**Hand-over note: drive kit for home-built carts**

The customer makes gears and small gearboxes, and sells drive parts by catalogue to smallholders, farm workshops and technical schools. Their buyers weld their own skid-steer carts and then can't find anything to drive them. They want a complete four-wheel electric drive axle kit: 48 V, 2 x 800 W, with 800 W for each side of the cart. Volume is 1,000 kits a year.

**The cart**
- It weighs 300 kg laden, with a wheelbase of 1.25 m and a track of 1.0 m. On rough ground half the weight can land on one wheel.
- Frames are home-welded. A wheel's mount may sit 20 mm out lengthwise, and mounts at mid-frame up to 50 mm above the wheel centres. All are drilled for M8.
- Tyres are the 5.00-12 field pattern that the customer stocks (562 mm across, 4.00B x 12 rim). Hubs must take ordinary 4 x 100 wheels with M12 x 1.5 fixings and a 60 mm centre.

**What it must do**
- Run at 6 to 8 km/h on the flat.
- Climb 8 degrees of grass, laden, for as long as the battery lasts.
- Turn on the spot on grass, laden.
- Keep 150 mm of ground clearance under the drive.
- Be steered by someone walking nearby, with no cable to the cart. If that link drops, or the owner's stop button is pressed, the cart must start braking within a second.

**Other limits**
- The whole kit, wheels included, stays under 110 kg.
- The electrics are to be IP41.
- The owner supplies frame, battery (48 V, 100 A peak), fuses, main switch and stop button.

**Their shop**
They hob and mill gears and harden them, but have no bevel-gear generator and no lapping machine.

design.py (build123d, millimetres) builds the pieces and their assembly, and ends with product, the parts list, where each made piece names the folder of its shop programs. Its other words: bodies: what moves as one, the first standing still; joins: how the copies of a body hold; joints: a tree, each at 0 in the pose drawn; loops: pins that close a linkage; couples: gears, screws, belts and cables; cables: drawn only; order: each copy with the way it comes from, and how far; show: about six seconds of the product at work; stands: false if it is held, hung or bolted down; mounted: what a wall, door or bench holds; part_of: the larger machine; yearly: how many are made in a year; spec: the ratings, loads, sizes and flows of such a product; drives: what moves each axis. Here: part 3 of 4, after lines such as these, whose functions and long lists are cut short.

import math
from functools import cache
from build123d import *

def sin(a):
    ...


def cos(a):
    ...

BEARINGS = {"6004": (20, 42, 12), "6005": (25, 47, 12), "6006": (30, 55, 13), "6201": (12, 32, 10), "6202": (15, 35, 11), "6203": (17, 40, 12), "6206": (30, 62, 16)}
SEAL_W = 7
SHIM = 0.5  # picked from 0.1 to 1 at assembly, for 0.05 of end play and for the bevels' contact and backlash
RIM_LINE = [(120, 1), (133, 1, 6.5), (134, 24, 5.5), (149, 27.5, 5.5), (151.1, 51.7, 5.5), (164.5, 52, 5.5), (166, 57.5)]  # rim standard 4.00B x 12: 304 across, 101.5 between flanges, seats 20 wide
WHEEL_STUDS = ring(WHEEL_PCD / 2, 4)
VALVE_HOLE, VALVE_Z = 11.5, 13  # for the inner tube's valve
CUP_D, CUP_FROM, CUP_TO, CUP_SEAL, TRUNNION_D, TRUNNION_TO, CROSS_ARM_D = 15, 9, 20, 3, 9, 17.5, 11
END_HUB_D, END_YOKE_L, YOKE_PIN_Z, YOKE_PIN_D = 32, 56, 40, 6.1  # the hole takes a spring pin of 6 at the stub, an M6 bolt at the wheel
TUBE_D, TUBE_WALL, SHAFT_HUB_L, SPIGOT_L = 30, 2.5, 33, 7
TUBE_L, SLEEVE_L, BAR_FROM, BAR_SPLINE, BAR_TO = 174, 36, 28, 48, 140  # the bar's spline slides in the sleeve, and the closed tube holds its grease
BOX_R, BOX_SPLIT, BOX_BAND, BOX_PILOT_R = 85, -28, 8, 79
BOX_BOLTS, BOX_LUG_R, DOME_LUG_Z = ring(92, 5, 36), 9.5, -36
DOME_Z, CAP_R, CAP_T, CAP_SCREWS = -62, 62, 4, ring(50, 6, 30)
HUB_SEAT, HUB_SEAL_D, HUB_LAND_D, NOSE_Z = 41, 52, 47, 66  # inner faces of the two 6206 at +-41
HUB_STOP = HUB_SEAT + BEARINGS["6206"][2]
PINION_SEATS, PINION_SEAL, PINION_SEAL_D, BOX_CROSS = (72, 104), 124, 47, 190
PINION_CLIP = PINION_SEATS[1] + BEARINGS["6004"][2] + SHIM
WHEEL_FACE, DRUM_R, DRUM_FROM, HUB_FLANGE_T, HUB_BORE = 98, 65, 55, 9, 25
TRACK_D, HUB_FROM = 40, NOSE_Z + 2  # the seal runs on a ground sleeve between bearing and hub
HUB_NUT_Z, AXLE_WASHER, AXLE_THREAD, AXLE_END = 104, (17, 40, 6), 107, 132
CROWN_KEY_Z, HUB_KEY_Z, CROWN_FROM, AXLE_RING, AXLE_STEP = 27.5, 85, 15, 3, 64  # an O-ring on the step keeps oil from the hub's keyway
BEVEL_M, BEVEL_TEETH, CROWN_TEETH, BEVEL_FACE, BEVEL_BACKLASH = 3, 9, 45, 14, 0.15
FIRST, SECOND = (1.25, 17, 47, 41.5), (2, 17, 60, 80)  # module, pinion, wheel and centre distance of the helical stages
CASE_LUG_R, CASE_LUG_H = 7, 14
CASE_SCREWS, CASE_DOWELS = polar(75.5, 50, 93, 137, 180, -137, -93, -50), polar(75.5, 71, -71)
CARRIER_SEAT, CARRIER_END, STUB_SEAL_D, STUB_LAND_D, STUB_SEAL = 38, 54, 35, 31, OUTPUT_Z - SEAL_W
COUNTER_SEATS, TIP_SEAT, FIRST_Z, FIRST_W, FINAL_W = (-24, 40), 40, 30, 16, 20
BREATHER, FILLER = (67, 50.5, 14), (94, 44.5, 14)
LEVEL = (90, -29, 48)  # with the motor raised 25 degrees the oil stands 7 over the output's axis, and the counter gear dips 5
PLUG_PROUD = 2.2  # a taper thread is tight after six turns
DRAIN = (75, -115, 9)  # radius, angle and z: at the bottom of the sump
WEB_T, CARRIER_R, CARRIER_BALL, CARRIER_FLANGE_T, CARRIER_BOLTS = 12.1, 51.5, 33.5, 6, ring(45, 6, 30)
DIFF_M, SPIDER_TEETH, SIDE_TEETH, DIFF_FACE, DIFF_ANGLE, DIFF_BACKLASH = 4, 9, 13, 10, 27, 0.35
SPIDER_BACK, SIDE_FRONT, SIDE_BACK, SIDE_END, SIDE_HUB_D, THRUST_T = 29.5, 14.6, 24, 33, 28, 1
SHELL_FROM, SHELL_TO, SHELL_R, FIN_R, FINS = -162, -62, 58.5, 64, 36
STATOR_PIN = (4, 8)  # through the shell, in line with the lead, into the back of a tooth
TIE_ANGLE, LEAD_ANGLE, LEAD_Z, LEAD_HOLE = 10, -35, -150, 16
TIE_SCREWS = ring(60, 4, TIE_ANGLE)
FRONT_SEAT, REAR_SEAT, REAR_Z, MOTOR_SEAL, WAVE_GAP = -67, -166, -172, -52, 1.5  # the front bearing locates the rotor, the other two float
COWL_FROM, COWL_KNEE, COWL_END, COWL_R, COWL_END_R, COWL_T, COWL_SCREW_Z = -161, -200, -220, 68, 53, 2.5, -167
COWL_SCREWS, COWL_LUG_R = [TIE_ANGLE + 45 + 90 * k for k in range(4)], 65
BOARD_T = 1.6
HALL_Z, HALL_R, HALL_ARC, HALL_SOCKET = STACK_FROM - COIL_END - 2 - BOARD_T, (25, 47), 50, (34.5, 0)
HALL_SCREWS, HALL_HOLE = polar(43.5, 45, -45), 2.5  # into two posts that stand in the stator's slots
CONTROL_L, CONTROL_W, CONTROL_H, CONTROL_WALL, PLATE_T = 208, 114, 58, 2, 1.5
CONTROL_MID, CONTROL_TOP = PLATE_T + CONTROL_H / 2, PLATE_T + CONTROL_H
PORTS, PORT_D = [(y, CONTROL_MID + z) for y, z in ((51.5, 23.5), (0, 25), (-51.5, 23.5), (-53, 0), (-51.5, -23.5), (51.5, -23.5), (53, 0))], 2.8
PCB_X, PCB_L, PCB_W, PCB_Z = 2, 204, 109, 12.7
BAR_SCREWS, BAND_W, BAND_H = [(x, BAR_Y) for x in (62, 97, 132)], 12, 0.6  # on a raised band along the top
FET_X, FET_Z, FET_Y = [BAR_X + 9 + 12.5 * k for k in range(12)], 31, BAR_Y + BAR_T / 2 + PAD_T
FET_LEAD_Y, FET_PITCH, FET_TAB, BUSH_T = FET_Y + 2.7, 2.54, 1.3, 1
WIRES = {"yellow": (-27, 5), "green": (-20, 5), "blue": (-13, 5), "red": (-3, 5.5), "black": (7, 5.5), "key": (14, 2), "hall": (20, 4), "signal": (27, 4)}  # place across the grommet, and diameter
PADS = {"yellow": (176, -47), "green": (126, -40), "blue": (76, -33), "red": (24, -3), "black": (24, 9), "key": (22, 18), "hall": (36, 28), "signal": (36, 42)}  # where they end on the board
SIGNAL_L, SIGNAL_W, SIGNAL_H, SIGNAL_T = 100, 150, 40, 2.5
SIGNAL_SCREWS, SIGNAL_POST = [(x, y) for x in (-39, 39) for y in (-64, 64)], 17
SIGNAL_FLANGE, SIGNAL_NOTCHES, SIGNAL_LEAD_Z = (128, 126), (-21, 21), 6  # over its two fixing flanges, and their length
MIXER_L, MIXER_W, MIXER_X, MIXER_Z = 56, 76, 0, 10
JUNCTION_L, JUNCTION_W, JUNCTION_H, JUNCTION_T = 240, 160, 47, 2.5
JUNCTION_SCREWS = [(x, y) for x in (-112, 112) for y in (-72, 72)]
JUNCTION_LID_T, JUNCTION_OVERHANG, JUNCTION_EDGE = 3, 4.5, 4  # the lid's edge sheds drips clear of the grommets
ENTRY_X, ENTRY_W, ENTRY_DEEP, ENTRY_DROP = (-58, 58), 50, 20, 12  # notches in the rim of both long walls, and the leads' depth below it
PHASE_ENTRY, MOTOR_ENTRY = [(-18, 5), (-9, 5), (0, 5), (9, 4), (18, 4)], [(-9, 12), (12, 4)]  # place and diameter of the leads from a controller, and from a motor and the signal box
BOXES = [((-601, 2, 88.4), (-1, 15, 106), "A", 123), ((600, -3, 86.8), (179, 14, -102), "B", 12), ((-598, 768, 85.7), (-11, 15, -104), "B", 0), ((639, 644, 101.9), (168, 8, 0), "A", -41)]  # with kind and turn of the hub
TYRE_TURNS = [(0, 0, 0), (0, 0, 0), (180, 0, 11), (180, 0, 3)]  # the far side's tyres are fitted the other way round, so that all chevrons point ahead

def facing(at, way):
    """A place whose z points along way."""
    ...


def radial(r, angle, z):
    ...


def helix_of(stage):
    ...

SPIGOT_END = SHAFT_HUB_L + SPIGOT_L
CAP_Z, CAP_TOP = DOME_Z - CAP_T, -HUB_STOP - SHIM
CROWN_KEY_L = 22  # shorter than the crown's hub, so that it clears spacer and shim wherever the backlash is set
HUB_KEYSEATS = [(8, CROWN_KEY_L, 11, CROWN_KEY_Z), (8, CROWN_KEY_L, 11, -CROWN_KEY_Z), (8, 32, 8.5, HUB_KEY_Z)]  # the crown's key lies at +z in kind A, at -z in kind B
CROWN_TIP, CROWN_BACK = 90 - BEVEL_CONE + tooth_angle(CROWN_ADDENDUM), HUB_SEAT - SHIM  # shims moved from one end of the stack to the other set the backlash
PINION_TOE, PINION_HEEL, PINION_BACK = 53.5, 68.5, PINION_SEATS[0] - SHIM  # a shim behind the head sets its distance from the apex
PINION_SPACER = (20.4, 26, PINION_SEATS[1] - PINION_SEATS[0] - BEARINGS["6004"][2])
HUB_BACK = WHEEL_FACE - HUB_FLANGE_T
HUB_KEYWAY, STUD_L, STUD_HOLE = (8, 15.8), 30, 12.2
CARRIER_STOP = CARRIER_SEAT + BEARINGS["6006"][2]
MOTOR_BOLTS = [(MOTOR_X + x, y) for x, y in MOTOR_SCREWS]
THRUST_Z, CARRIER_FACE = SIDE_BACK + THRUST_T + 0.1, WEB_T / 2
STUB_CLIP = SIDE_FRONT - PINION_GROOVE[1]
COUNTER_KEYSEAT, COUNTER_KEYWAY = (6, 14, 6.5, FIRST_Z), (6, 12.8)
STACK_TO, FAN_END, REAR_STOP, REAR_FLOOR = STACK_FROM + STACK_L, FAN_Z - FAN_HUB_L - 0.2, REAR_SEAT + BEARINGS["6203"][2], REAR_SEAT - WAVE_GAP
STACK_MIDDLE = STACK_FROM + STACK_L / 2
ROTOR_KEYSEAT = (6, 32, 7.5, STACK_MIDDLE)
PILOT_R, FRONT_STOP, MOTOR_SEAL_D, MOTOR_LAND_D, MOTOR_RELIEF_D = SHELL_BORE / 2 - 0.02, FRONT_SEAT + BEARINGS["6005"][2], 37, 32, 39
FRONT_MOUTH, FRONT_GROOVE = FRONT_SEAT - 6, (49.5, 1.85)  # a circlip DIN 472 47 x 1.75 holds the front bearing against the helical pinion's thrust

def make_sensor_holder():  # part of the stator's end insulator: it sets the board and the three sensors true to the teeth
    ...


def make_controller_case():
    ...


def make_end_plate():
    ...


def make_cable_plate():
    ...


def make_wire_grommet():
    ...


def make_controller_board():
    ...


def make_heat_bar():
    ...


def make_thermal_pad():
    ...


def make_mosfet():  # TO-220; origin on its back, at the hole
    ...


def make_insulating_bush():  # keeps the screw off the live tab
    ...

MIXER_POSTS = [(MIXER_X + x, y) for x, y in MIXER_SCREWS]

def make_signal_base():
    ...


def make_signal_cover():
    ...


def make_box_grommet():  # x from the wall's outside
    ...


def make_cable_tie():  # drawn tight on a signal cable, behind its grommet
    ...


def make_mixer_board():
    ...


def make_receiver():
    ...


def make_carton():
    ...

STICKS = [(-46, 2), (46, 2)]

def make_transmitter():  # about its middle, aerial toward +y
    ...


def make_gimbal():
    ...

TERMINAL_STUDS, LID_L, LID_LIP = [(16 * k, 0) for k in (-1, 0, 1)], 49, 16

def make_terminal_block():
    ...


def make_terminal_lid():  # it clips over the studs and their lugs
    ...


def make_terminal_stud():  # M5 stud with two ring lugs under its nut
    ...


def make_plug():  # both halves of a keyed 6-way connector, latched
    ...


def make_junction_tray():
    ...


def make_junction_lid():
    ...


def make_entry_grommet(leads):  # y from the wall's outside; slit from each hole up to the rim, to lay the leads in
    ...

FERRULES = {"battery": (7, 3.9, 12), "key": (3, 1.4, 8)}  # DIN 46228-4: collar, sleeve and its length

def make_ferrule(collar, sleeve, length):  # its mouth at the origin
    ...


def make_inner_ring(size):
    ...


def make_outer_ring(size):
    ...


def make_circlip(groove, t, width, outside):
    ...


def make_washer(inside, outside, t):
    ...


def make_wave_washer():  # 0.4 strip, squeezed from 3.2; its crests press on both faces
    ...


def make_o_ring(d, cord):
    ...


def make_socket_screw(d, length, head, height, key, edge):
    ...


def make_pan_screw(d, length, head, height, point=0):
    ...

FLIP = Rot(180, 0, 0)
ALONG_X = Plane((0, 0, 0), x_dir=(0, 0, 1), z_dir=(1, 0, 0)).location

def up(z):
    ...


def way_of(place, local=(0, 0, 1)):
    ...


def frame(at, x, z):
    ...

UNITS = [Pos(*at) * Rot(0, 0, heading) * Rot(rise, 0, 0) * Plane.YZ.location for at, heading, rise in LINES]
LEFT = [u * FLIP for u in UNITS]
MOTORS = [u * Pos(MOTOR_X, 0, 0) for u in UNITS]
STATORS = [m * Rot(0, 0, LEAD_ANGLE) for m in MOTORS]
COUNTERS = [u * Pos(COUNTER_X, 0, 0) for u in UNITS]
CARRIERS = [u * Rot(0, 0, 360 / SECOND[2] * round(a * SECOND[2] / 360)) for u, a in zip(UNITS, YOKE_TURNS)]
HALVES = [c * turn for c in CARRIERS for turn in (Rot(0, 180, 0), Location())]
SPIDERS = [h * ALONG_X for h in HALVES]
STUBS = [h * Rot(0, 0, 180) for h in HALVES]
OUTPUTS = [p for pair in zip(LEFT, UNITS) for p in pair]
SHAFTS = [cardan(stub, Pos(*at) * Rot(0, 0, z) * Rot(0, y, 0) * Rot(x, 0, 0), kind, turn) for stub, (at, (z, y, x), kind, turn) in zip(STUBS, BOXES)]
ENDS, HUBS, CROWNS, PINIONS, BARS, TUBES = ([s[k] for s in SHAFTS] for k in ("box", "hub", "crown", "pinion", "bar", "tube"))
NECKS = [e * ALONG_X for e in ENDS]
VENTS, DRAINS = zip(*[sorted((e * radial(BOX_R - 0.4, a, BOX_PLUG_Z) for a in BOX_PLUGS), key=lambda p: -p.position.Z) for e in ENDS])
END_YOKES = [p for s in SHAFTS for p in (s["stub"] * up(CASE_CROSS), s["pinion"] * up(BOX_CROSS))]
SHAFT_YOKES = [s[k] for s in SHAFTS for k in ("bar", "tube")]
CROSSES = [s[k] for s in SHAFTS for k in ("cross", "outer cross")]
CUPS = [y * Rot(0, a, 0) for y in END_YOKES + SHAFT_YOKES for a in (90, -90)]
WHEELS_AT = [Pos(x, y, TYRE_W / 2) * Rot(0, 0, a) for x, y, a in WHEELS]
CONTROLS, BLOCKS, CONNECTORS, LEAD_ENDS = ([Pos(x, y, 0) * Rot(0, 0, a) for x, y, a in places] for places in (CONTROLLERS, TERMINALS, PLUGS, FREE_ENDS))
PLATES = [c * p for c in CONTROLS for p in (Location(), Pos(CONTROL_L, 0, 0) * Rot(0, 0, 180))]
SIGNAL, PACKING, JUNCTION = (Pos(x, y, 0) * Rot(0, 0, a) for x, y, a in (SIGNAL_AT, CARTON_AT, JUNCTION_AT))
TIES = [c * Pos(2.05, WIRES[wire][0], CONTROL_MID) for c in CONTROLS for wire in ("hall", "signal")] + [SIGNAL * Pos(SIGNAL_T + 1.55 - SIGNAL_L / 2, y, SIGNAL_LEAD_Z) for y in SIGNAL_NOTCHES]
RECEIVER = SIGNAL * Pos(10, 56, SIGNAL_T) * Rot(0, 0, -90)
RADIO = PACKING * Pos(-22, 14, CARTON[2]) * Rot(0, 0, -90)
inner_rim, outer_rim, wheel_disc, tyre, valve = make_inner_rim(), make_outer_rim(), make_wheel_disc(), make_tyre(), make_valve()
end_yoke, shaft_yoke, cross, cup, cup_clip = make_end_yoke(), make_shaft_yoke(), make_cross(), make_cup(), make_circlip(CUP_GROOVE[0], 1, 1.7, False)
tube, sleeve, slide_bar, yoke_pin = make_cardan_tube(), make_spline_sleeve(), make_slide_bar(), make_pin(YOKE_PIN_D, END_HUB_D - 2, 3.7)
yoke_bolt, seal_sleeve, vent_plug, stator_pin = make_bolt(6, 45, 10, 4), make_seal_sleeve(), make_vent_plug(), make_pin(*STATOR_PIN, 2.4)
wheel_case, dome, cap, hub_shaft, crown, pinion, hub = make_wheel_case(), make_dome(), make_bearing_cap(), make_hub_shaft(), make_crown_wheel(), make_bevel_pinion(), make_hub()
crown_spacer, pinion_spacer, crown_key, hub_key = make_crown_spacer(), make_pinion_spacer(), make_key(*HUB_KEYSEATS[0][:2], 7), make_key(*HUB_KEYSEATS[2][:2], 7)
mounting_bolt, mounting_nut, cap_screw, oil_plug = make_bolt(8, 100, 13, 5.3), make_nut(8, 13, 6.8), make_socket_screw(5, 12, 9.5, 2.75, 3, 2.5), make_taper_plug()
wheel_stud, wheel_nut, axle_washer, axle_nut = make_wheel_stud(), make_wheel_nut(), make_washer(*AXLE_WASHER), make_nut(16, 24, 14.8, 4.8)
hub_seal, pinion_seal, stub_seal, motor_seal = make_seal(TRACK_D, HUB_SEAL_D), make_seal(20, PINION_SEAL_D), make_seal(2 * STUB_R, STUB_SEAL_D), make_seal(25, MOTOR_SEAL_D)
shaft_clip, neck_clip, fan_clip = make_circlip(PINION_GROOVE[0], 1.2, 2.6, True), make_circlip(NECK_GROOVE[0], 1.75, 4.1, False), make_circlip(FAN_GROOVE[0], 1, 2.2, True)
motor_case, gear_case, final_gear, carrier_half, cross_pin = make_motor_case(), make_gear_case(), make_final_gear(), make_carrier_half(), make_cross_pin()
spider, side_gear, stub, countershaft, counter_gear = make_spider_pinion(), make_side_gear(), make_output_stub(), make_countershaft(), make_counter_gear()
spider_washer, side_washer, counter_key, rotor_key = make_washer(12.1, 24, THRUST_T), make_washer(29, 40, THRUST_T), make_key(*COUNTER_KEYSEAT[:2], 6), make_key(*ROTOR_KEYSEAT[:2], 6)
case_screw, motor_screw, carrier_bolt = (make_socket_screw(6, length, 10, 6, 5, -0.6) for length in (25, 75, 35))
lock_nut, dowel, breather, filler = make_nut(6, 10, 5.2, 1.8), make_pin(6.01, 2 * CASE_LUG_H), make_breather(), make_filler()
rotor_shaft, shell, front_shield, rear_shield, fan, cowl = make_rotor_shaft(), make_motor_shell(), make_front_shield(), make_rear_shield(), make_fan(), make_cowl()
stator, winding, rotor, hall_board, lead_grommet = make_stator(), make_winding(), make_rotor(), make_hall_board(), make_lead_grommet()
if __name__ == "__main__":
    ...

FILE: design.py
    sensor_holder, hall_screw, front_clip = make_sensor_holder(), make_pan_screw(2.2, 6.5, 4, 1.6, 1.6), make_circlip(FRONT_GROOVE[0], 1.75, 4.2, False)
    tie_screw, m4_screw, fet_screw = make_socket_screw(5, 120, 8.5, 5, 4, -0.5), make_pan_screw(4, 10, 8, 3.1), make_pan_screw(3, 10, 5.6, 2.4)
    controller_case, end_plate, cable_plate, wire_grommet, board = make_controller_case(), make_end_plate(), make_cable_plate(), make_wire_grommet(), make_controller_board()
    heat_bar, pad, mosfet, plate_screw = make_heat_bar(), make_thermal_pad(), make_mosfet(), make_pan_screw(3.5, 13, 6.6, 2.8, 2.8)
    box_screw, board_screw, gimbal, block, block_stud, plug = make_pan_screw(2.9, 13, 5.5, 2.4, 2.3), make_pan_screw(2.9, 9.5, 5.5, 2.4, 2.3), make_gimbal(), make_terminal_block(), make_terminal_stud(), make_plug()
    block_lid = make_terminal_lid()
    phase_grommet, motor_grommet = make_entry_grommet(PHASE_ENTRY), make_entry_grommet(MOTOR_ENTRY)
    carrier_shim, counter_shim, hub_shim, wave_washer, axle_ring = make_washer(45, 54.8, SHIM), make_washer(25, 34.8, SHIM), make_washer(50, 61.8, SHIM), make_wave_washer(), make_o_ring(HUB_BORE, AXLE_RING)
    pinion_shim, neck_shim, crown_shim = make_washer(20.1, 26, SHIM), make_washer(30, 41.8, SHIM), make_washer(30.1, 39, SHIM)
    bush, box_grommet, cable_tie, battery_ferrule, key_ferrule = make_insulating_bush(), make_box_grommet(), make_cable_tie(), make_ferrule(*FERRULES["battery"]), make_ferrule(*FERRULES["key"])
    inner, outer = make_inner_ring, make_outer_ring

    assembly = Compound(children=[
        *[p * motor_case for p in LEFT],  # Motor case
        *[u * gear_case for u in UNITS],  # Gear case
        *[u * Pos(*p, -CASE_LUG_H) * dowel for u in UNITS for p in CASE_DOWELS],  # Case dowel
        *[u * Pos(*p, CASE_LUG_H) * case_screw for u in UNITS for p in CASE_SCREWS],  # Case screw
        *[u * Pos(*p, CASE_LUG_H) * motor_screw for u in UNITS for p in MOTOR_BOLTS],  # Motor screw
        *[u * facing(BREATHER, (0, 1, 0)) * up(PLUG_PROUD) * breather for u in UNITS],  # Breather
        *[u * frame(FILLER, (1, 0, 0), (0, 1, 0)) * up(PLUG_PROUD) * filler for u in UNITS],  # Filler plug
        *[u * Pos(*LEVEL) * up(PLUG_PROUD) * oil_plug for u in UNITS],  # Level plug
        *[u * radial(*DRAIN) * oil_plug for u in UNITS],  # Drain plug
        *[p * up(CARRIER_SEAT) * inner("6006") for p in OUTPUTS],  # Carrier bearing inner
        *[p * up(CARRIER_SEAT) * outer("6006") for p in OUTPUTS],  # Carrier bearing outer
        *[p * up(CARRIER_STOP) * carrier_shim for p in LEFT],  # Carrier shim
        *[p * up(STUB_SEAL + SEAL_W) * FLIP * stub_seal for p in OUTPUTS],  # Stub seal
        *[c * final_gear for c in CARRIERS],  # Final gear
        *[h * carrier_half for h in HALVES],  # Carrier half
        *[c * Pos(*p, CARRIER_FACE + CARRIER_FLANGE_T) * carrier_bolt for c in CARRIERS for p in CARRIER_BOLTS],  # Carrier bolt
        *[c * Pos(*p, -CARRIER_FACE - CARRIER_FLANGE_T) * FLIP * lock_nut for c in CARRIERS for p in CARRIER_BOLTS],  # Carrier nut
        *[c * ALONG_X * cross_pin for c in CARRIERS],  # Cross pin
        *[p * spider for p in SPIDERS],  # Spider pinion
        *[p * up(SPIDER_BACK + 0.05) * spider_washer for p in SPIDERS],  # Spider washer
        *[p * side_gear for p in STUBS],  # Side gear
        *[p * up(SIDE_BACK + 0.05) * side_washer for p in STUBS],  # Side washer
        *[p * stub for p in STUBS],  # Output stub
        *[p * up(STUB_CLIP + 0.05) * shaft_clip for p in STUBS],  # Stub circlip
        *[c * countershaft for c in COUNTERS],  # Countershaft
        *[c * counter_gear for c in COUNTERS],  # Counter gear
        *[c * Pos(COUNTER_KEYSEAT[2], 0, FIRST_Z) * ALONG_X * counter_key for c in COUNTERS],  # Counter key
        *[c * up(z) * inner("6202") for c in COUNTERS for z in COUNTER_SEATS],  # Counter bearing inner
        *[c * up(z) * outer("6202") for c in COUNTERS for z in COUNTER_SEATS],  # Counter bearing outer
        *[c * up(COUNTER_SEATS[0] - SHIM) * counter_shim for c in COUNTERS],  # Counter shim
        *[m * up(TIP_SEAT) * inner("6201") for m in MOTORS],  # Tip bearing inner
        *[m * up(TIP_SEAT) * outer("6201") for m in MOTORS],  # Tip bearing outer
        *[m * shell for m in MOTORS],  # Motor shell
        *[m * front_shield for m in MOTORS],  # Front shield
        *[m * rear_shield for m in MOTORS],  # Rear shield
        *[m * Pos(*p, REAR_Z) * FLIP * tie_screw for m in MOTORS for p in TIE_SCREWS],  # Tie screw
        *[s * stator for s in STATORS],  # Stator
        *[s * radial(SHELL_R - STATOR_PIN[1], 0, STACK_MIDDLE) * stator_pin for s in STATORS],  # Stator pin
        *[s * winding for s in STATORS],  # Winding
        *[s * sensor_holder for s in STATORS],  # Sensor holder
        *[s * up(HALL_Z) * hall_board for s in STATORS],  # Hall board
        *[s * Pos(*p, HALL_Z) * FLIP * hall_screw for s in STATORS for p in HALL_SCREWS],  # Hall screw
        *[m * radial(SHELL_R, LEAD_ANGLE, LEAD_Z) * lead_grommet for m in MOTORS],  # Lead grommet
        *[m * rotor_shaft for m in MOTORS],  # Rotor shaft
        *[m * rotor for m in MOTORS],  # Rotor
        *[m * Pos(ROTOR_KEYSEAT[2], 0, ROTOR_KEYSEAT[3]) * ALONG_X * rotor_key for m in MOTORS],  # Rotor key
        *[m * up(FRONT_SEAT) * inner("6005") for m in MOTORS],  # Front bearing inner
        *[m * up(FRONT_SEAT) * outer("6005") for m in MOTORS],  # Front bearing outer
        *[m * up(FRONT_SEAT - FRONT_GROOVE[1] + 0.05) * front_clip for m in MOTORS],  # Front circlip
        *[m * up(REAR_SEAT) * inner("6203") for m in MOTORS],  # Rear bearing inner
        *[m * up(REAR_SEAT) * outer("6203") for m in MOTORS],  # Rear bearing outer
        *[m * up(REAR_FLOOR) * wave_washer for m in MOTORS],  # Wave washer
        *[m * up(MOTOR_SEAL) * motor_seal for m in MOTORS],  # Motor seal
        *[m * fan for m in MOTORS],  # Fan
        *[m * up(FAN_END - 1.05) * Rot(0, 0, 90) * fan_clip for m in MOTORS],  # Fan circlip
        *[m * cowl for m in MOTORS],  # Cowl
        *[m * radial(COWL_R - 0.05, a, COWL_SCREW_Z) * m4_screw for m in MOTORS for a in COWL_SCREWS],  # Cowl screw
        *[y * end_yoke for y in END_YOKES],  # End yoke
        *[y * facing((1 - END_HUB_D / 2, 0, -YOKE_PIN_Z), (1, 0, 0)) * yoke_pin for y in END_YOKES[::2]],  # Yoke pin
        *[y * radial(END_HUB_D / 2, 0, -YOKE_PIN_Z) * yoke_bolt for y in END_YOKES[1::2]],  # Yoke bolt
        *[y * radial(END_HUB_D / 2, 180, -YOKE_PIN_Z) * lock_nut for y in END_YOKES[1::2]],  # Yoke nut
        *[y * shaft_yoke for y in SHAFT_YOKES],  # Shaft yoke
        *[p * cross for p in CROSSES],  # Cross
        *[p * cup for p in CUPS],  # Needle cup
        *[p * up(CUP_TO + 0.05) * cup_clip for p in CUPS],  # Cup circlip
        *[p * FLIP * slide_bar for p in BARS],  # Slide bar
        *[p * FLIP * up(SHAFT_HUB_L) * tube for p in TUBES],  # Cardan tube
        *[p * FLIP * up(SHAFT_HUB_L + TUBE_L) * sleeve for p in TUBES],  # Spline sleeve
        *[e * wheel_case for e in ENDS],  # Wheel case
        *[e * dome for e in ENDS],  # Dome
        *[e * cap for e in ENDS],  # Bearing cap
        *[e * Pos(*p, CAP_Z) * FLIP * cap_screw for e in ENDS for p in CAP_SCREWS],  # Cap screw
        *[e * Pos(*p, BOX_BAND) * mounting_bolt for e in ENDS for p in BOX_BOLTS],  # Mounting bolt
        *[e * Pos(*p, DOME_LUG_Z) * FLIP * mounting_nut for e in ENDS for p in BOX_BOLTS],  # Mounting nut
        *[p * oil_plug for p in DRAINS],  # Oil plug
        *[p * vent_plug for p in VENTS],  # Vent plug
        *[p * pinion for p in PINIONS],  # Bevel pinion
        *[n * up(z) * inner("6004") for n in NECKS for z in PINION_SEATS],  # Pinion bearing inner
        *[n * up(z) * outer("6004") for n in NECKS for z in PINION_SEATS],  # Pinion bearing outer
        *[n * up(PINION_SEATS[1] - PINION_SPACER[2]) * pinion_spacer for n in NECKS],  # Pinion spacer
        *[n * up(z) * pinion_shim for n in NECKS for z in (PINION_BACK, PINION_CLIP - SHIM)],  # Pinion shim
        *[n * up(PINION_CLIP - SHIM) * neck_shim for n in NECKS],  # Neck shim
        *[p * up(PINION_CLIP + 0.05) * shaft_clip for p in PINIONS],  # Pinion circlip
        *[n * up(PINION_CLIP + 0.05) * neck_clip for n in NECKS],  # Neck circlip
        *[n * up(PINION_SEAL + SEAL_W) * FLIP * pinion_seal for n in NECKS],  # Pinion seal
        *[h * hub_shaft for h in HUBS],  # Hub shaft
        *[p * crown for p in CROWNS],  # Crown wheel
        *[p * up(-CROWN_BACK) * crown_spacer for p in CROWNS],  # Crown spacer
        *[h * up(z) * crown_shim for h in HUBS for z in (-HUB_SEAT, CROWN_BACK)],  # Crown shim
        *[p * Pos(HUB_KEYSEATS[0][2], 0, CROWN_KEY_Z) * ALONG_X * crown_key for p in CROWNS],  # Crown key
        *[e * up(z) * inner("6206") for e in ENDS for z in (-HUB_STOP, HUB_SEAT)],  # Hub bearing inner
        *[e * up(z) * outer("6206") for e in ENDS for z in (-HUB_STOP, HUB_SEAT)],  # Hub bearing outer
        *[e * up(CAP_TOP) * hub_shim for e in ENDS],  # Hub shim
        *[h * seal_sleeve for h in HUBS],  # Seal sleeve
        *[h * up((AXLE_STEP + HUB_FROM) / 2) * axle_ring for h in HUBS],  # Axle O-ring
        *[e * up(NOSE_Z) * FLIP * hub_seal for e in ENDS],  # Hub seal
        *[h * hub for h in HUBS],  # Hub
        *[h * Pos(HUB_KEYSEATS[2][2], 0, HUB_KEY_Z) * ALONG_X * hub_key for h in HUBS],  # Hub key
        *[h * up(HUB_NUT_Z) * axle_washer for h in HUBS],  # Axle washer
        *[h * up(HUB_NUT_Z + AXLE_WASHER[2]) * axle_nut for h in HUBS],  # Axle nut
        *[h * Pos(*p, HUB_BACK) * wheel_stud for h in HUBS for p in WHEEL_STUDS],  # Wheel stud
        *[h * Pos(*p, WHEEL_FACE) * wheel_nut for h in HUBS for p in WHEEL_STUDS],  # Wheel nut
        *[w * inner_rim for w in WHEELS_AT],  # Inner rim
        *[w * Rot(0, 0, 45) * FLIP * outer_rim for w in WHEELS_AT],  # Outer rim
        *[w * wheel_disc for w in WHEELS_AT],  # Wheel disc
        *[w * Rot(*turn) * tyre for w, turn in zip(WHEELS_AT, TYRE_TURNS)],  # Tyre
        *[w * Rot(0, 0, 45) * radial(RIM_LINE[1][0] + 0.5, 0, -VALVE_Z) * valve for w in WHEELS_AT],  # Valve
        *[c * controller_case for c in CONTROLS],  # Controller case
        *[p * cable_plate for p in PLATES[::2]],  # Cable plate
        *[p * end_plate for p in PLATES[1::2]],  # End plate
        *[p * facing((-PLATE_T, y, z), (-1, 0, 0)) * plate_screw for p in PLATES for y, z in PORTS],  # Plate screw
        *[c * wire_grommet for c in CONTROLS],  # Wire grommet
        *[c * up(PCB_Z) * board for c in CONTROLS],  # Controller board
        *[c * heat_bar for c in CONTROLS],  # Heat bar
        *[c * Pos(*p, CONTROL_TOP + BAND_H) * m4_screw for c in CONTROLS for p in BAR_SCREWS],  # Bar screw
        *[c * pad for c in CONTROLS],  # Thermal pad
        *[c * Pos(x, FET_Y, FET_Z) * mosfet for c in CONTROLS for x in FET_X],  # MOSFET
        *[c * facing((x, FET_Y + FET_TAB, FET_Z), (0, 1, 0)) * bush for c in CONTROLS for x in FET_X],  # Insulating bush
        *[c * facing((x, FET_Y + FET_TAB + BUSH_T, FET_Z), (0, 1, 0)) * fet_screw for c in CONTROLS for x in FET_X],  # MOSFET screw
        *[b * block for b in BLOCKS],  # Terminal block
        *[b * block_lid for b in BLOCKS],  # Terminal lid
        *[b * Pos(*p) * block_stud for b in BLOCKS for p in TERMINAL_STUDS],  # Terminal stud
        *[p * plug for p in CONNECTORS],  # Plug
        *[p * up(FERRULES["battery"][0] / 2) * ALONG_X * battery_ferrule for k, p in enumerate(LEAD_ENDS) if k % 3 < 2],  # Battery ferrule
        *[p * up(FERRULES["key"][0] / 2) * ALONG_X * key_ferrule for p in LEAD_ENDS[2::3]],  # Key ferrule
        *[p * ALONG_X * cable_tie for p in TIES],  # Cable tie
        *[SIGNAL * Pos(-SIGNAL_L / 2, y) * box_grommet for y in SIGNAL_NOTCHES],  # Box grommet
        SIGNAL * make_signal_base(),  # Signal base-1
        SIGNAL * make_signal_cover(),  # Signal cover-1
        SIGNAL * Pos(MIXER_X, 0, MIXER_Z) * make_mixer_board(),  # Mixer board-1
        RECEIVER * make_receiver(),  # Receiver-1
        *[SIGNAL * Pos(*p, SIGNAL_POST - 2) * FLIP * box_screw for p in SIGNAL_SCREWS],  # Box screw
        *[SIGNAL * Pos(*p, MIXER_Z + BOARD_T) * board_screw for p in MIXER_POSTS],  # Board screw
        JUNCTION * make_junction_tray(),  # Junction tray-1
        JUNCTION * make_junction_lid(),  # Junction lid-1
        *[JUNCTION * Pos(*p, JUNCTION_H + JUNCTION_LID_T) * box_screw for p in JUNCTION_SCREWS],  # Lid screw
        *[JUNCTION * Pos(x, JUNCTION_W / 2, 0) * phase_grommet for x in ENTRY_X],  # Phase grommet
        *[JUNCTION * Rot(0, 0, 180) * Pos(x, JUNCTION_W / 2, 0) * motor_grommet for x in ENTRY_X],  # Motor grommet
        PACKING * make_carton(),  # Carton-1
        RADIO * make_transmitter(),  # Transmitter-1
        *[RADIO * Pos(*p) * gimbal for p in STICKS],  # Gimbal
    ])


# ---------------------------------------------------------------- product
def made(name, material, finish, **more):
    return name, {"folder": name.lower().replace(" ", "_"), "material": material, "finish": finish, **more}


def bought(name, what, finish=None, material=None, grams=None, **more):
    return name, {"bought": what, **{k: v for k, v in (("finish", finish), ("material", material), ("grams", grams)) if v}, **more}


def bearing(name, size, sealed=False):
    """Open where it runs in gear oil; sealed and greased for life where it doesn't."""
    what = "ball bearing {}, {} x {} x {}".format(size + "-2RS" * sealed, *BEARINGS[size]) if sealed or size in ("6006", "6206") else f"BEARING {size}"
    return [bought(f"{name} bearing {part}", what, "ground steel", "bearing steel 100Cr6") for part in ("inner", "outer")]


def thread(d, pitch, start, end, male=False):
    return {"male": male, "d": d, "pitch": pitch, "from": list(start), "to": list(end)}


def seal(name, d, outside, kind="A"):
    return bought(name, f"rotary shaft seal {d} x {outside} x 7, type {kind}, nbr", "black rubber", "rubber NBR", 10)


GEAR_STEEL, SHAFT_STEEL, DIE_CAST, BLACK, SILVER = "case-hardening steel 16MnCr5", "alloy steel 42CrMo4", "aluminium A380", "black paint", "#dcdcd8 paint"
FINE_PLUG = [thread(10, 1, (0, 0, 0), (0, 0, -8), True)]
MOTOR_KIT = "frameless BLDC motor 110 x 40, 48 V 800 W 3200 rpm, 12 slots, 10 poles"
PHASE_BLOCK = "phase terminal block with lid, 3 studs M5, 60 A"
JUNCTION_BOX = "ABS box 240 x 160 x 50 with overhanging screwed lid, floor drilled and rim notched to order"
PIECES = dict([
    made("Motor case", DIE_CAST, BLACK), made("Gear case", DIE_CAST, BLACK), made("Final gear", GEAR_STEEL, "steel"), made("Carrier half", "ductile iron", "cast iron"),
    made("Cross pin", GEAR_STEEL, "ground steel"), made("Spider pinion", GEAR_STEEL, "steel"), made("Side gear", GEAR_STEEL, "steel"), made("Output stub", SHAFT_STEEL, "blackened steel"),
    made("Countershaft", GEAR_STEEL, "steel"), made("Counter gear", GEAR_STEEL, "steel"), made("Rotor shaft", GEAR_STEEL, "steel"),
    made("Motor shell", "aluminium 6063-T6", "aluminium"), made("Front shield", DIE_CAST, "aluminium"), made("Rear shield", DIE_CAST, "aluminium"),
    made("Fan", "PA6-GF30", "black plastic"), made("Cowl", "PP", "black plastic"), made("Hall board", "FR4", "green plastic"),
    made("End yoke", "steel C45", BLACK), made("Shaft yoke", "structural steel S355", BLACK), made("Seal sleeve", GEAR_STEEL, "ground steel"),
    made("Slide bar", "structural steel S355", "blackened steel"), made("Cardan tube", "structural steel S355", BLACK), made("Spline sleeve", "structural steel S355", BLACK),
    made("Wheel case", "aluminium A356", BLACK), made("Dome", DIE_CAST, BLACK), made("Bearing cap", DIE_CAST, BLACK),
    made("Bevel pinion", GEAR_STEEL, "blackened steel"), made("Crown wheel", GEAR_STEEL, "steel"), made("Pinion spacer", "mild steel S235", "steel"), made("Crown spacer", "mild steel S235", "steel"),
    made("Hub shaft", SHAFT_STEEL, "steel", threads=[thread(16, 2, (0, 0, AXLE_END), (0, 0, AXLE_THREAD), True)]), made("Hub", "ductile iron", BLACK),
    made("Inner rim", "structural steel S355", SILVER), made("Outer rim", "structural steel S355", SILVER), made("Wheel disc", "structural steel S355", SILVER),
    made("Controller case", "aluminium 6063-T6", "#a3a39d paint"), made("Cable plate", "steel DC01", BLACK), made("End plate", "steel DC01", BLACK),
    made("Controller board", "FR4", "green plastic"), made("Heat bar", "aluminium 6063-T6", "aluminium"),
    made("Signal base", "ABS", "white plastic"), made("Signal cover", "ABS", "white plastic"), made("Mixer board", "FR4", "green plastic"),
    *bearing("Carrier", "6006"), *bearing("Counter", "6202"), *bearing("Tip", "6201"), *bearing("Front", "6005", sealed=True), *bearing("Rear", "6203", sealed=True), *bearing("Pinion", "6004"), *bearing("Hub", "6206"),
    seal("Stub seal", 20, STUB_SEAL_D, "AS"), seal("Motor seal", 25, MOTOR_SEAL_D), seal("Pinion seal", 20, PINION_SEAL_D, "AS"), seal("Hub seal", TRACK_D, HUB_SEAL_D, "AS"),
    bought("Case dowel", "ISO2338 6x28"), bought("Case screw", "ISO4762 M6x25"), bought("Motor screw", "ISO4762 M6x75"), bought("Carrier bolt", "ISO4762 M6x35"), bought("Carrier nut", "ISO7040 M6"),
    bought("Tie screw", "ISO4762 M5x120"), bought("Cowl screw", "ISO7045 M4x10", "zinc steel"), bought("Cap screw", "ISO7380 M5x12", "zinc steel"),
    bought("Mounting bolt", "ISO4017 M8x100", "blackened steel"), bought("Mounting nut", "ISO4032 M8", "zinc steel"), bought("Axle washer", "heavy washer DIN 7349, 17 x 40 x 6", "zinc steel", "steel"), bought("Axle nut", "ISO7040 M16", "zinc steel"),
    bought("Yoke bolt", "ISO4017 M6x45", "#b8983c paint"), bought("Yoke nut", "ISO7040 M6", "#b8983c paint"), bought("Hall screw", "TAPPING 2.2x6.5"),  # the yokes' bolts are yellow zinc
    bought("Plate screw", "TAPPING 3.5x13", "zinc steel"), bought("Bar screw", "ISO7045 M4x10", "zinc steel"), bought("MOSFET screw", "ISO7045 M3x10"), bought("Box screw", "TAPPING 2.9x13"), bought("Board screw", "TAPPING 2.9x9.5"),
    bought("Breather", "gearbox breather M10x1 taper", "yellow plastic", "PA6", 4, threads=FINE_PLUG), bought("Filler plug", "oil filler plug M10x1 taper", "yellow plastic", "PA6", 5, threads=FINE_PLUG),
    *[bought(name, "screw plug DIN906 M10x1, steel, hexagon socket 5", "blackened steel", "steel", 4, threads=FINE_PLUG) for name in ("Level plug", "Drain plug", "Oil plug")],
    bought("Vent plug", "vented screw plug M10x1 taper with sintered filter, hexagon socket 5", "blackened steel", "steel", 4, threads=FINE_PLUG),

    *[bought(f"{name} shim", f"shim ring {size} x {SHIM}, steel, DIN 988", "steel", "steel") for name, size in (("Carrier", "45 x 55"), ("Counter", "25 x 35"), ("Hub", "50 x 62"), ("Neck", "30 x 42"))],
    *[bought(f"{name} shim", f"shim ring {size} x {SHIM}, steel", "steel", "steel") for name, size in (("Pinion", "20 x 26"), ("Crown", "30 x 39"))],
    bought("Wave washer", "wave spring washer 33 x 39.5 x 0.4 for a 6203 bearing, 130 N at 1.5", "blackened steel", "spring steel", flexible=True), bought("Axle O-ring", "ORING 25x3", "black rubber", "rubber NBR"),
    bought("Spider washer", "thrust washer 12 x 24 x 1", "bronze", "phosphor bronze"), bought("Side washer", "thrust washer 29 x 40 x 1", "bronze", "phosphor bronze"),
    *[bought(name, what, "blackened steel", "spring steel", flexible=True) for name, what in (
        ("Stub circlip", "shaft circlip DIN 471 20 x 1.2"), ("Pinion circlip", "shaft circlip DIN 471 20 x 1.2"), ("Fan circlip", "shaft circlip DIN 471 15 x 1"),
        ("Front circlip", "bore circlip DIN 472 47 x 1.75"), ("Neck circlip", "bore circlip DIN 472 42 x 1.75"), ("Cup circlip", "bore circlip DIN 472 15 x 1"))],
    *[bought(name, f"slotted spring pin ISO 8752 {size}, heavy duty", "blackened steel", "spring steel") for name, size in (("Yoke pin", "6 x 30"), ("Stator pin", "4 x 8"))],
    *[bought(name, f"parallel key DIN6885 A {size}, steel C45", "steel", "steel C45") for name, size in (("Counter key", "6 x 6 x 14"), ("Rotor key", "6 x 6 x 32"), ("Crown key", f"8 x 7 x {CROWN_KEY_L}"), ("Hub key", "8 x 7 x 32"))],
    bought("Cross", "universal joint cross 15 x 40, case-hardened and ground, sold with its cups", "steel", GEAR_STEEL, 38),
    bought("Needle cup", "universal joint needle bearing cup 15 x 11 with seal, of the 15 x 40 cross", "ground steel", "bearing steel 100Cr6", 8),
    bought("Wheel stud", "knurled wheel stud M12x1.5 x 30", "zinc steel", "steel", 33, threads=[thread(12, 1.5, (0, 0, STUD_L), (0, 0, 9), True)]),
    bought("Wheel nut", "closed wheel nut M12x1.5, cone seat, 19 across flats", "chrome", "steel", 38, threads=[thread(12, 1.5, (0, 0, 0), (0, 0, 23))]),
    bought("Tyre", "pneumatic tyre 5.00-12 R-1 with inner tube, 562 x 126, 4 ply, 250 kg", "black rubber", "rubber NR", 5700),
    bought("Valve", "angled valve of the inner tube, for an 11.5 hole", "black rubber", "rubber EPDM", 12),
    bought("Stator", MOTOR_KIT, "steel", "electrical steel M400-50A", 1000), bought("Winding", MOTOR_KIT, "copper", "copper", 650), bought("Rotor", MOTOR_KIT, "nickel", "electrical steel with NdFeB magnets", 820),
    bought("Sensor holder", MOTOR_KIT, "white plastic", "PA6-GF30", 4),
    bought("Lead grommet", "rubber strain-relief grommet, moulded on the 12 cable, for a 16 hole", "black rubber", "rubber NBR", 3), bought("Wire grommet", "rubber cable entry grommet, 8 ways, 66 x 16", "black rubber", "rubber EPDM", 11),
    bought("MOSFET", "MOSFET IRFB4110, TO-220, 100 V 120 A", "black plastic", "epoxy and copper", 2), bought("Thermal pad", "insulating thermal pad 156 x 20 x 0.3", "grey rubber", "silicone", 2),
    bought("Terminal block", PHASE_BLOCK, "yellow plastic", "PA6 V0", 24), bought("Terminal lid", PHASE_BLOCK, "black plastic", "PA6 V0", 6), bought("Terminal stud", PHASE_BLOCK, "brass", "brass", 8),
    bought("Plug", "keyed 6-way connector pair, 2.8 mm blades, 10 A", "white plastic", "PA6 V0", 6), bought("Receiver", "radio receiver 2.4 GHz, 6 channels, 5 V 0.2 W, with failsafe", "black plastic", "ABS", 10),
    bought("Transmitter", "twin-stick radio transmitter 2.4 GHz, 6 channels", "white plastic", "ABS", 340), bought("Gimbal", "twin-stick radio transmitter 2.4 GHz, 6 channels", "black plastic", "ABS", 20),
    bought("Battery ferrule", "insulated wire-end ferrule 6 mm2 x 12, DIN 46228-4", "tin", "copper", 0.6), bought("Key ferrule", "insulated wire-end ferrule 0.5 mm2 x 8, DIN 46228-4", "tin", "copper", 0.1),
    bought("Insulating bush", "insulating bush for TO-220, M3", "black plastic", "PPS-GF40"), bought("Cable tie", "nylon cable tie 2.5 wide, cut short", "white plastic", "PA6"),
    bought("Box grommet", "slide-in rubber grommet, 4 cable, 8 x 7 notch", "black rubber", "rubber EPDM"),
    bought("Junction tray", JUNCTION_BOX, "white plastic", "ABS"), bought("Junction lid", JUNCTION_BOX, "white plastic", "ABS"), bought("Lid screw", "TAPPING 2.9x13"),
    bought("Phase grommet", "slit slide-in rubber grommet, 5 ways, 50 x 20 notch", "black rubber", "rubber EPDM"), bought("Motor grommet", "slit slide-in rubber grommet, 12 and 4 cable, 50 x 20 notch", "black rubber", "rubber EPDM"),
    bought("Carton", "folding carton 280 x 190 x 85", "#8fb0cf paint", "card", 120, prop=True),  # the transmitter's packing, no part of the drive
])


def one(name, k):
    return f"{name}-{k + 1}"


def of(k, *names):
    """The copies in the k-th assembly of its kind; ("Name", 4) if it has four of them."""
    return [one(name, k * n + i) for name, n in (x if isinstance(x, tuple) else (x, 1) for x in names) for i in range(n)]


def xyz(v):
    return [round(c, 5) for c in v]


def spot(place, *local):
    return (place * Pos(*local)).position


X, Y, Z = (1, 0, 0), (0, 1, 0), (0, 0, 1)
SIDES, CORNERS = ("near", "far"), ("near left", "near right", "far left", "far right")
BODIES, JOINTS, LOOPS, COUPLES, JOINS, ORDER = {"frame": []}, [], [], [], [], []


def link(name, on, place, axis, copies, kind="hinge", **more):
    BODIES[name] = copies
    JOINTS.append({"name": name, "type": kind, "on": on, "moves": name, "at": xyz(place.position), "axis": xyz(way_of(place, axis)), **more})


def mesh(follows, drive, ratio, *between):
    COUPLES.append({"follows": follows, "drive": drive, "ratio": ratio, "between": list(between)})


def join(how, a, b):
    JOINS.extend([p, q, how] for p in a for q in b)


def cups_of(yoke, name="Needle cup"):
    return of(yoke, (name, 2))


for i, side in enumerate(SIDES):
    link(f"{side} carrier", "frame", UNITS[i], Z, of(i, "Final gear", ("Carrier half", 2), ("Carrier bolt", 6), ("Carrier nut", 6), "Cross pin", ("Spider washer", 2), ("Side washer", 2), ("Carrier bearing inner", 2)))
    link(f"{side} countershaft", "frame", COUNTERS[i], Z, of(i, "Countershaft", "Counter gear", "Counter key", ("Counter bearing inner", 2)))
    link(f"{side} rotor", "frame", MOTORS[i], Z, of(i, "Rotor shaft", "Rotor", "Rotor key", "Front bearing inner", "Rear bearing inner", "Tip bearing inner", "Fan", "Fan circlip"))
    mesh(f"{side} countershaft", f"{side} carrier", -SECOND[2] / SECOND[1], *of(i, "Countershaft", "Final gear"))
    mesh(f"{side} rotor", f"{side} countershaft", -FIRST[2] / FIRST[1], *of(i, "Rotor shaft", "Counter gear"))
    join("press", of(i, "Rotor shaft"), of(i, "Rotor", "Front bearing inner", "Rear bearing inner"))
    join("press", of(i, "Countershaft"), of(i, "Counter gear", ("Counter bearing inner", 2)))
    join("press", of(i, "Motor shell"), of(i, "Stator", "Stator pin"))  # shrunk in against the shell's land, then pinned
    join("press", of(i, "Gear case"), of(i, "Tip bearing outer"))
    join("press", of(i, "Front shield"), of(i, "Motor seal", "Front bearing outer"))
    join("press", of(i, "Motor case"), of(i, ("Case dowel", 2)))
    join("solder", of(i, "Controller board"), of(i, ("MOSFET", 12)))

for k, (corner, s) in enumerate(zip(CORNERS, SHAFTS)):
    carrier, n = f"{SIDES[k // 2]} carrier", len(END_YOKES)
    mouth = (s["tube"].position - s["bar"].position).length - SHAFT_HUB_L - TUBE_L - SLEEVE_L
    travel = [round(end - mouth, 1) for end in (SPIGOT_END + 0.1, BAR_TO)]  # from the sleeve against the yoke until it leaves the bar
    yoke = lambda j: [*cups_of(j), *cups_of(j, "Cup circlip")]
    link(f"{corner} side gear", carrier, s["stub"], Z, [*of(k, "Side gear", "Output stub", "Stub circlip"), *of(2 * k, "End yoke"), *of(k, "Yoke pin"), *yoke(2 * k)], **({} if k % 2 else {"holds_by": "load"}))
    link(f"{corner} spider", carrier, SPIDERS[k], Z, of(k, "Spider pinion"))
    link(f"{corner} inner cross", f"{corner} side gear", s["cross"], X, of(2 * k, "Cross"))
    link(f"{corner} bar", f"{corner} inner cross", s["bar"], X, [*of(k, "Slide bar"), *of(2 * k, "Shaft yoke"), *yoke(n + 2 * k)])
    link(f"{corner} tube", f"{corner} bar", s["tube"], Z, [*of(k, "Cardan tube", "Spline sleeve"), *of(2 * k + 1, "Shaft yoke"), *yoke(n + 2 * k + 1)], "slide", range=travel, comes_out=True)
    link(f"{corner} outer cross", f"{corner} tube", s["tube"], X, of(2 * k + 1, "Cross"))
    link(f"{corner} pinion", "frame", s["pinion"], Z, [*of(k, "Bevel pinion", ("Pinion bearing inner", 2), "Pinion spacer", ("Pinion shim", 2), "Pinion circlip", "Yoke bolt", "Yoke nut"), *of(2 * k + 1, "End yoke"), *yoke(2 * k + 1)])
    link(f"{corner} hub", "frame", s["hub"], Z, of(k, "Hub shaft", "Crown wheel", "Crown spacer", ("Crown shim", 2), "Crown key", ("Hub bearing inner", 2), "Seal sleeve", "Hub", "Hub key", "Axle O-ring", "Axle washer", "Axle nut", ("Wheel stud", 4), ("Wheel nut", 4)))
    for x in (CUP_FROM + 4, -CUP_FROM - 4):  # the cross's two trunnions in the pinion's yoke
        LOOPS.append({"between": [f"{corner} outer cross", f"{corner} pinion"], "at": xyz(spot(s["pinion"], x, 0, BOX_CROSS)), "axis": xyz(way_of(s["pinion"], X))})
    mesh(f"{corner} hub", f"{corner} pinion", (1 if BOXES[k][2] == "B" else -1) * BEVEL_TEETH / CROWN_TEETH, *of(k, "Crown wheel", "Bevel pinion"))
    mesh(f"{corner} spider", f"{CORNERS[k - k % 2]} side gear", -SIDE_TEETH / SPIDER_TEETH, one("Spider pinion", k), one("Side gear", k - k % 2))
    if k % 2:
        mesh(f"{corner} side gear", f"{CORNERS[k - 1]} spider", -SPIDER_TEETH / SIDE_TEETH, one("Side gear", k), one("Spider pinion", k - 1))
    join("press", of(k, "Carrier half"), of(k, "Carrier bearing inner"))
    join("press", of(k // 2, "Gear case" if k % 2 else "Motor case"), of(k, "Stub seal"))
    join("press", of(k, "Wheel case"), [*of(k, "Hub seal", "Pinion seal"), one("Hub bearing outer", 2 * k + 1)])
    join("press", of(2 * k, "End yoke"), of(k, "Yoke pin"))
    join("press", of(k, "Bevel pinion"), of(k, ("Pinion bearing inner", 2)))
    join("press", of(k, "Hub"), of(k, ("Wheel stud", 4)))
    join("weld", of(k, "Cardan tube"), [*of(2 * k + 1, "Shaft yoke"), *of(k, "Spline sleeve")])  # MIG, all round
    join("weld", of(k, "Slide bar"), of(2 * k, "Shaft yoke"))
    join("weld", of(k, "Inner rim"), of(k, "Outer rim", "Wheel disc"))  # a full seam, dressed smooth for the tube; the disc is stitched
    join("press", of(k, "Tyre"), of(k, "Inner rim", "Outer rim"))  # the beads on their tapered seats
    join("press", of(k, "Outer rim"), of(k, "Valve"))
for j in range(len(END_YOKES)):
    join("press", of(j, "End yoke"), cups_of(j))
    join("press", of(j, "Shaft yoke"), cups_of(len(END_YOKES) + j))
join("glue", ["Signal base-1"], ["Receiver-1"])  # foam tape
JOINS.append(["Transmitter-1", "Carton-1", "rests"])
for k, corner in enumerate(CORNERS):
    link(f"{corner} wheel", "frame", WHEELS_AT[k], Z, of(k, "Inner rim", "Outer rim", "Wheel disc", "Tyre", "Valve"), "slide", range=[0, 250], loose=True)
link("carton", "frame", PACKING, Z, of(0, "Carton", "Transmitter", ("Gimbal", 2)), "slide", range=[0, 250], loose=True)


# ---------------------------------------------------------------- order of assembly
def put(copies, place=None, local=Z, travel=60, **more):
    copies = [copies] if isinstance(copies, str) else copies
    return {"put": copies, **({"from": xyz(way_of(place, local)), "travel": travel} if place is not None else {}), **more}


def led(copies, place, *moves, **more):
    return {"put": copies, "path": [xyz(way_of(place, m)) for m in moves], **more}


def group(name, *steps):
    ORDER.append({"group": name, "steps": list(steps)})
    return ["@" + name]


def rings(name, k):
    return of(k, f"{name} bearing inner", f"{name} bearing outer")


def swung(copies, yoke, pivot, angle, *moves):
    """A yoke is swung over one trunnion of its cross, then over the other."""
    return led(copies, yoke, *[(x, 0, z) for x, z in moves], turn={"at": xyz(spot(yoke, pivot[0], 0, pivot[1])), "axis": xyz(way_of(yoke, Y)), "angle": angle})


def universal_joint(j, weldment):
    ears = [2 * y + e for y in (j, len(END_YOKES) + j) for e in (0, 1)]
    roomy_side = END_YOKES[j] * Rot(0, 0, 180 * (way_of(SHAFT_YOKES[j], Z).dot(way_of(END_YOKES[j], X)) < 0))
    return group(f"universal joint {j + 1}", put(of(j, "Cross")), swung(weldment, SHAFT_YOKES[j], (-12, -11), 23.5, (-4.5, -2.5), (-8, -1), (-10, -40)),
                 swung(of(j, "End yoke"), roomy_side, (-12.5, -8.5), 29, (-5, -1.5), (-6.5, -3), (-4, -40)),
                 *[put(one(name, c), CUPS[c], Z, 25) for name in ("Needle cup", "Cup circlip") for c in ears])


BACK, LEFTWARD = (0, 0, -1), (-1, 0, 0)
for i, side in enumerate(SIDES):
    u, m, c = UNITS[i], MOTORS[i], CARRIERS[i]
    wound = group(f"{side} stator", put(of(i, "Stator", "Winding", "Sensor holder")), put(of(i, "Hall board"), m, BACK, 20), put(of(i, ("Hall screw", 2)), m, BACK, 15))
    spindle = group(f"{side} rotor", put(of(i, "Rotor shaft")), put(of(i, "Rotor key"), m, X, 15), put(of(i, "Rotor"), m, BACK, 115), put(rings("Rear", i), m, BACK))
    drive_end = group(f"{side} front shield", put(of(i, "Front shield")), put(rings("Front", i), m, BACK, 30), put(of(i, "Front circlip"), m, BACK, 15))
    motor = group(f"{side} motor", put(of(i, "Motor shell")), put(wound, m, BACK, 95), put(of(i, "Stator pin", "Lead grommet"), STATORS[i], X, 25), put(of(i, "Rear shield"), m, BACK, 30), put(of(i, "Wave washer"), m, Z, 110),
                  put(spindle, m, Z, 150), put(drive_end, m, Z, 125), put(of(i, "Motor seal"), m, Z, 110), put(of(i, ("Tie screw", 4)), m, BACK, 125), put(of(i, "Fan"), m, BACK, 30),
                  put(of(i, "Fan circlip"), m, BACK, 15), put(of(i, "Cowl"), m, BACK), *[put(one("Cowl screw", 4 * i + n), m, (cos(a), sin(a), 0), 20) for n, a in enumerate(COWL_SCREWS)])
    halves = []
    for k in (2 * i, 2 * i + 1):
        output = group(f"{CORNERS[k]} output", put(of(k, "Output stub")), put(of(k, "Side gear"), STUBS[k], BACK, 40), put(of(k, "Stub circlip"), STUBS[k], BACK, 15))
        halves.append(group(f"{CORNERS[k]} carrier half", put(of(k, "Carrier half")), put(rings("Carrier", k), STUBS[k], Z, 20), put(of(k, "Side washer"), STUBS[k], BACK, 30), put(output, STUBS[k], BACK, 105)))
    spiders = group(f"{side} spiders", put(of(i, "Cross pin")), *[put(of(k, name), SPIDERS[k], Z, 30) for name in ("Spider pinion", "Spider washer") for k in (2 * i, 2 * i + 1)])
    differential = group(f"{side} differential", put(of(i, "Final gear")), put(spiders, c, Z, 40), put(halves[0], c, BACK, 30), put(halves[1], c, Z, 30),
                         put(of(i, ("Carrier bolt", 6)), c, Z, 40), put(of(i, ("Carrier nut", 6)), c, BACK, 20))
    counter = group(f"{side} countershaft", put(of(i, "Countershaft")), put(of(i, "Counter key"), u, X, 15), put(of(i, "Counter gear"), u, Z, 35), put(rings("Counter", 2 * i), u, BACK, 20), put(rings("Counter", 2 * i + 1), u, Z, 20))
    gears = group(f"{side} gears", put(differential), put(counter, u, X, 40))
    lid = group(f"{side} gear case", put(of(i, "Gear case")), put(rings("Tip", i), u, BACK), put(of(i, "Breather", "Filler plug"), u, Y, 20), put(of(i, "Level plug"), u, Z, 20),
                put(of(i, "Drain plug"), u, (cos(DRAIN[1]), sin(DRAIN[1]), 0), 20))
    lead = math.pi * FIRST[0] * FIRST[1] / sin(helix_of(FIRST))  # the motor's pinion screws into mesh
    unit = group(f"{side} drive unit", put(of(i, "Motor case")), put(of(i, ("Case dowel", 2)), u, Z, 20), put(of(i, "Carrier shim", "Counter shim"), u, Z, 65), put(gears, u, Z, 110),
                 put(lid, u, Z, 110), put(of(i, ("Case screw", 7)), u, Z, 30),
                 led(motor, m, (0, 0, -30), (0, 0, -80), lead=lead, at=xyz(m.position)), put(of(i, ("Motor screw", 4)), u, Z, 85), *[put(of(k, "Stub seal"), OUTPUTS[k], Z, 55) for k in (2 * i, 2 * i + 1)])
    ORDER.append(put(unit, *((Location(), Z, 300) if i else ())))
ORDER.append(put(of(0, ("Battery ferrule", 4), ("Key ferrule", 2)), Location(), Z, 20))

for k, corner in enumerate(CORNERS):
    e, h, n = ENDS[k], HUBS[k], NECKS[k]
    keyed = [put(of(k, "Crown key"), h, X, 15), put(of(k, "Crown wheel"), h, Z, 175)]
    spaced = [put(of(k, "Crown spacer"), h, Z, 175)]
    axle = group(f"{corner} hub shaft", put(of(k, "Hub shaft")), put(rings("Hub", 2 * k), h, Z, 190), put(of(2 * k, "Crown shim"), h, Z, 175),
                 *(keyed + spaced if BOXES[k][2] == "B" else spaced + keyed), put(of(2 * k + 1, "Crown shim"), h, Z, 95))
    driver = group(f"{corner} pinion", put(of(k, "Bevel pinion")), put(of(2 * k, "Pinion shim"), n, Z, 100), put(rings("Pinion", 2 * k), n, Z, 100), put(of(k, "Pinion spacer"), n, Z, 90),
                   put(rings("Pinion", 2 * k + 1), n, Z, 70), put(of(2 * k + 1, "Pinion shim"), n, Z), put(of(k, "Pinion circlip"), n, Z))
    drum = group(f"{corner} hub", put(of(k, "Hub")), put(of(k, ("Wheel stud", 4)), h, BACK, 70))
    box = group(f"{corner} wheel gearbox", put(of(k, "Wheel case")), put(rings("Hub", 2 * k + 1), e, BACK, 90), put(axle, e, BACK, 165),
                put(driver, n, Z, 85), put(of(k, "Neck shim"), n, Z), put(of(k, "Neck circlip"), n, Z), put(of(k, "Pinion seal"), n, Z),
                put(of(k, "Dome"), e, BACK, 45), put(of(k, ("Mounting bolt", 5)), e, Z, 105), put(of(k, ("Mounting nut", 5)), e, BACK, 65),
                put(of(k, "Hub shim"), e, BACK, 15), put(of(k, "Bearing cap"), e, BACK, 20), put(of(k, ("Cap screw", 6)), e, BACK, 20), put(of(k, "Seal sleeve"), h, Z, 80), put(of(k, "Axle O-ring"), h, Z, 75),
                put(of(k, "Hub seal"), e, Z, 75), put(of(k, "Hub key"), h, X, 15), put(drum, h, Z, 80), put(of(k, "Axle washer"), h, Z, 30), put(of(k, "Axle nut"), h, Z, 30), put(of(k, ("Wheel nut", 4)), h, Z, 30),
                put(of(k, "Oil plug"), DRAINS[k], Z, 15), put(of(k, "Vent plug"), VENTS[k], Z, 15))
    bar = universal_joint(2 * k, group(f"{corner} bar", put(of(2 * k, "Shaft yoke")), put(of(k, "Slide bar"), BARS[k], BACK, 25)))
    tube = universal_joint(2 * k + 1, group(f"{corner} tube", put(of(2 * k + 1, "Shaft yoke")), put(of(k, "Cardan tube"), TUBES[k], BACK, 15), put(of(k, "Spline sleeve"), TUBES[k], BACK, 15)))
    ORDER += [put(bar, STUBS[k], Z, 40), put(of(k, "Yoke pin"), STUBS[k], X, 35), put(tube, TUBES[k], Z, 110), put(box, n, BACK, 40),
              put(of(k, "Yoke bolt"), PINIONS[k], X, 48), put(of(k, "Yoke nut"), PINIONS[k], LEFTWARD, 15)]

for k, w in enumerate(WHEELS_AT):
    rim = group(f"rim {k + 1}", put(of(k, "Inner rim")), put(of(k, "Outer rim"), w, BACK, 20), put(of(k, "Wheel disc"), w, Z, 80), put(of(k, "Valve"), w, (-cos(45), -sin(45), 0), 10))
    ORDER.append(put(group(f"wheel {k + 1}", put(rim), put(of(k, "Tyre"), w, Z, 130)), w, Z, 200))

for i, c in enumerate(CONTROLS):
    cooled = group(f"{SIDES[i]} power stage", put(of(i, "Heat bar")), put(of(i, "Thermal pad"), c, Y, 10), put(of(i, ("MOSFET", 12)), c, Y, 10), put(of(i, ("Insulating bush", 12)), c, Y, 10),
                   put(of(i, ("MOSFET screw", 12)), c, Y, 15), put(of(i, "Controller board"), c, BACK, 10))
    front = group(f"{SIDES[i]} cable plate", put(of(i, "Cable plate")), put(of(i, "Wire grommet"), c, LEFTWARD, 10), put(of(i, ("Cable tie", 2)), in_place="tied"))
    ORDER.append(put(group(f"{SIDES[i]} controller", put(of(i, "Controller case")), put(cooled, c, LEFTWARD, 215), put(of(i, ("Bar screw", 3)), c, Z, 15), put(front, c, LEFTWARD, 10), put(of(i, "End plate"), c, X, 10),
                           put(of(2 * i, ("Plate screw", 7)), c, LEFTWARD, 20), put(of(2 * i + 1, ("Plate screw", 7)), c, X, 20)), c, Z, 200))
    ORDER.append(put(of(i, "Terminal block", "Terminal lid", ("Terminal stud", 3)), c, Y, 60))
ORDER += [put(group("signal box", put("Signal base-1"), put("Mixer board-1", SIGNAL, Z, 20), put(of(0, ("Board screw", 4)), SIGNAL, Z, 15), put("Receiver-1", SIGNAL, Z, 20),
                    put(of(0, ("Box grommet", 2)), SIGNAL, Z, 15), put(of(2, ("Cable tie", 2)), in_place="tied"), put("Signal cover-1", SIGNAL, Z, 45), put(of(0, ("Box screw", 4)), SIGNAL, BACK, 35)), SIGNAL, Z, 200),
          put(of(0, ("Plug", 4)), SIGNAL, Z, 200),
          put(group("junction box", put("Junction tray-1"), put(of(0, ("Phase grommet", 2), ("Motor grommet", 2)), JUNCTION, Z, 30), put("Junction lid-1", JUNCTION, Z, 30), put(of(0, ("Lid screw", 4)), JUNCTION, Z, 20)), JUNCTION, Z, 200),
          put("Carton-1", PACKING, Z, 200), put(of(0, "Transmitter", ("Gimbal", 2)), PACKING, Z, 200)]


# ---------------------------------------------------------------- cables
def cable(d, finish, *points):
    """Through points, or (point, direction) where the way is fixed."""
    at = [Vector(*p[0]) if len(p) == 2 else Vector(*p) for p in points]
    ways = [p[1] if len(p) == 2 else (at[min(k + 1, len(at) - 1)] - q).normalized() + (q - at[max(k - 1, 0)]).normalized() if 0 < k < len(at) - 1 else at[min(k + 1, len(at) - 1)] - at[max(k - 1, 0)] for k, (p, q) in enumerate(zip(points, at))]
    return {"d": d, "finish": finish, "through": [["frame", xyz(p), xyz(Vector(*w).normalized())] for p, w in zip(at, ways)]}


def via(place, local, way):
    return tuple(spot(place, *local)), tuple(way_of(place, way))


def from_board(c, wire):
    """From its pad on the controller's board out through the grommet."""
    (x, y), (lane, d), top = PADS[wire], WIRES[wire], PCB_Z + BOARD_T
    inside = [via(c, (x - 17, y, CONTROL_MID), LEFTWARD)] * (x > 70) + [via(c, (44, y, CONTROL_MID), LEFTWARD)] * (x > 70)
    return [via(c, (x, y, top), Z), *inside, via(c, (5 if d == 4 else 3, lane, CONTROL_MID), LEFTWARD), via(c, (-8, lane, CONTROL_MID), LEFTWARD)]


def free_end(k):
    return via(LEAD_ENDS[k], (0, 0, FERRULES["key" if k % 3 == 2 else "battery"][0] / 2), X)


MOTOR_ROUTES = [[(-135, 255, 100), (-90, 295, 85), (-20, 295, 72), (70, 280, 62), (128, 318, 56), (105, 382, 55), (20, 425, 50), (-38, 412, 45), (-52, 368, 36), ((-35, 325, 22), (0.4, -1, -0.2))],
                [(-150, 935, 112), (-200, 958, 110), (-265, 918, 105), (-335, 820, 100), (-355, 740, 90), (-340, 660, 60), (-300, 575, 28), (-262, 535, 20), ((-215, 522, 18), (1, -0.1, 0))]]
BATTERY_ROUTES = [[[(100, 250, 22), (40, 325, 4), (-40, 372, 3), (-175, 428, 3), (-270, 480, 12), (-322, 440, 10), (-305, 325, 3)], [(105, 266, 24), (46, 333, 4), (-38, 380, 3), (-172, 436, 3), (-262, 495, 18), (-283, 590, 8)],
                   [(110, 275, 24), (52, 340, 4), (-36, 387, 2), (-170, 443, 2), (-280, 490, 22), (-322, 560, 10)]],
                  [[(60, 556, 30), (-40, 582, 14), (-160, 582, 4), (-310, 527, 4), (-440, 490, 3), (-500, 410, 3)], [(60, 565, 30), (-40, 590, 14), (-190, 563, 10), (-315, 512, 4), (-390, 480, 3), (-438, 395, 3)],
                   [(60, 573, 30), (-40, 598, 14), (-165, 592, 3), (-305, 540, 2), (-403, 520, 2), (-478, 562, 2)]]]
PHASES = ("yellow", "green", "blue")
# Rails: 48 V, 100 A peak from the buyer's fused battery, 50 A to each controller on its own red and black 10 AWG pair.
# The kit has no main fuse, switch or stop button: the buyer fuses each pair at 60 A. The buyer's stop button parts the key wires (0.5 mA) from battery minus, and both motors brake.
# On each controller's board, from the bus through 1 A: 15 V 0.3 A for the three gate drivers, 5 V 0.1 A for the Hall sensors and the mixer, 3.3 V 50 mA for the microcontroller.
# Each motor: twelve MOSFETs, three 10 AWG phase wires to the terminal block, then 10 AWG in the orange cable; its Hall sensors and thermistor: six wires in that cable, through a keyed plug.
# Receiver: 5 V and two channels from the mixer board, which sends throttle, reverse and brake to each controller through optocouplers and a keyed plug. The fans sit on the rotors.
CABLES = []
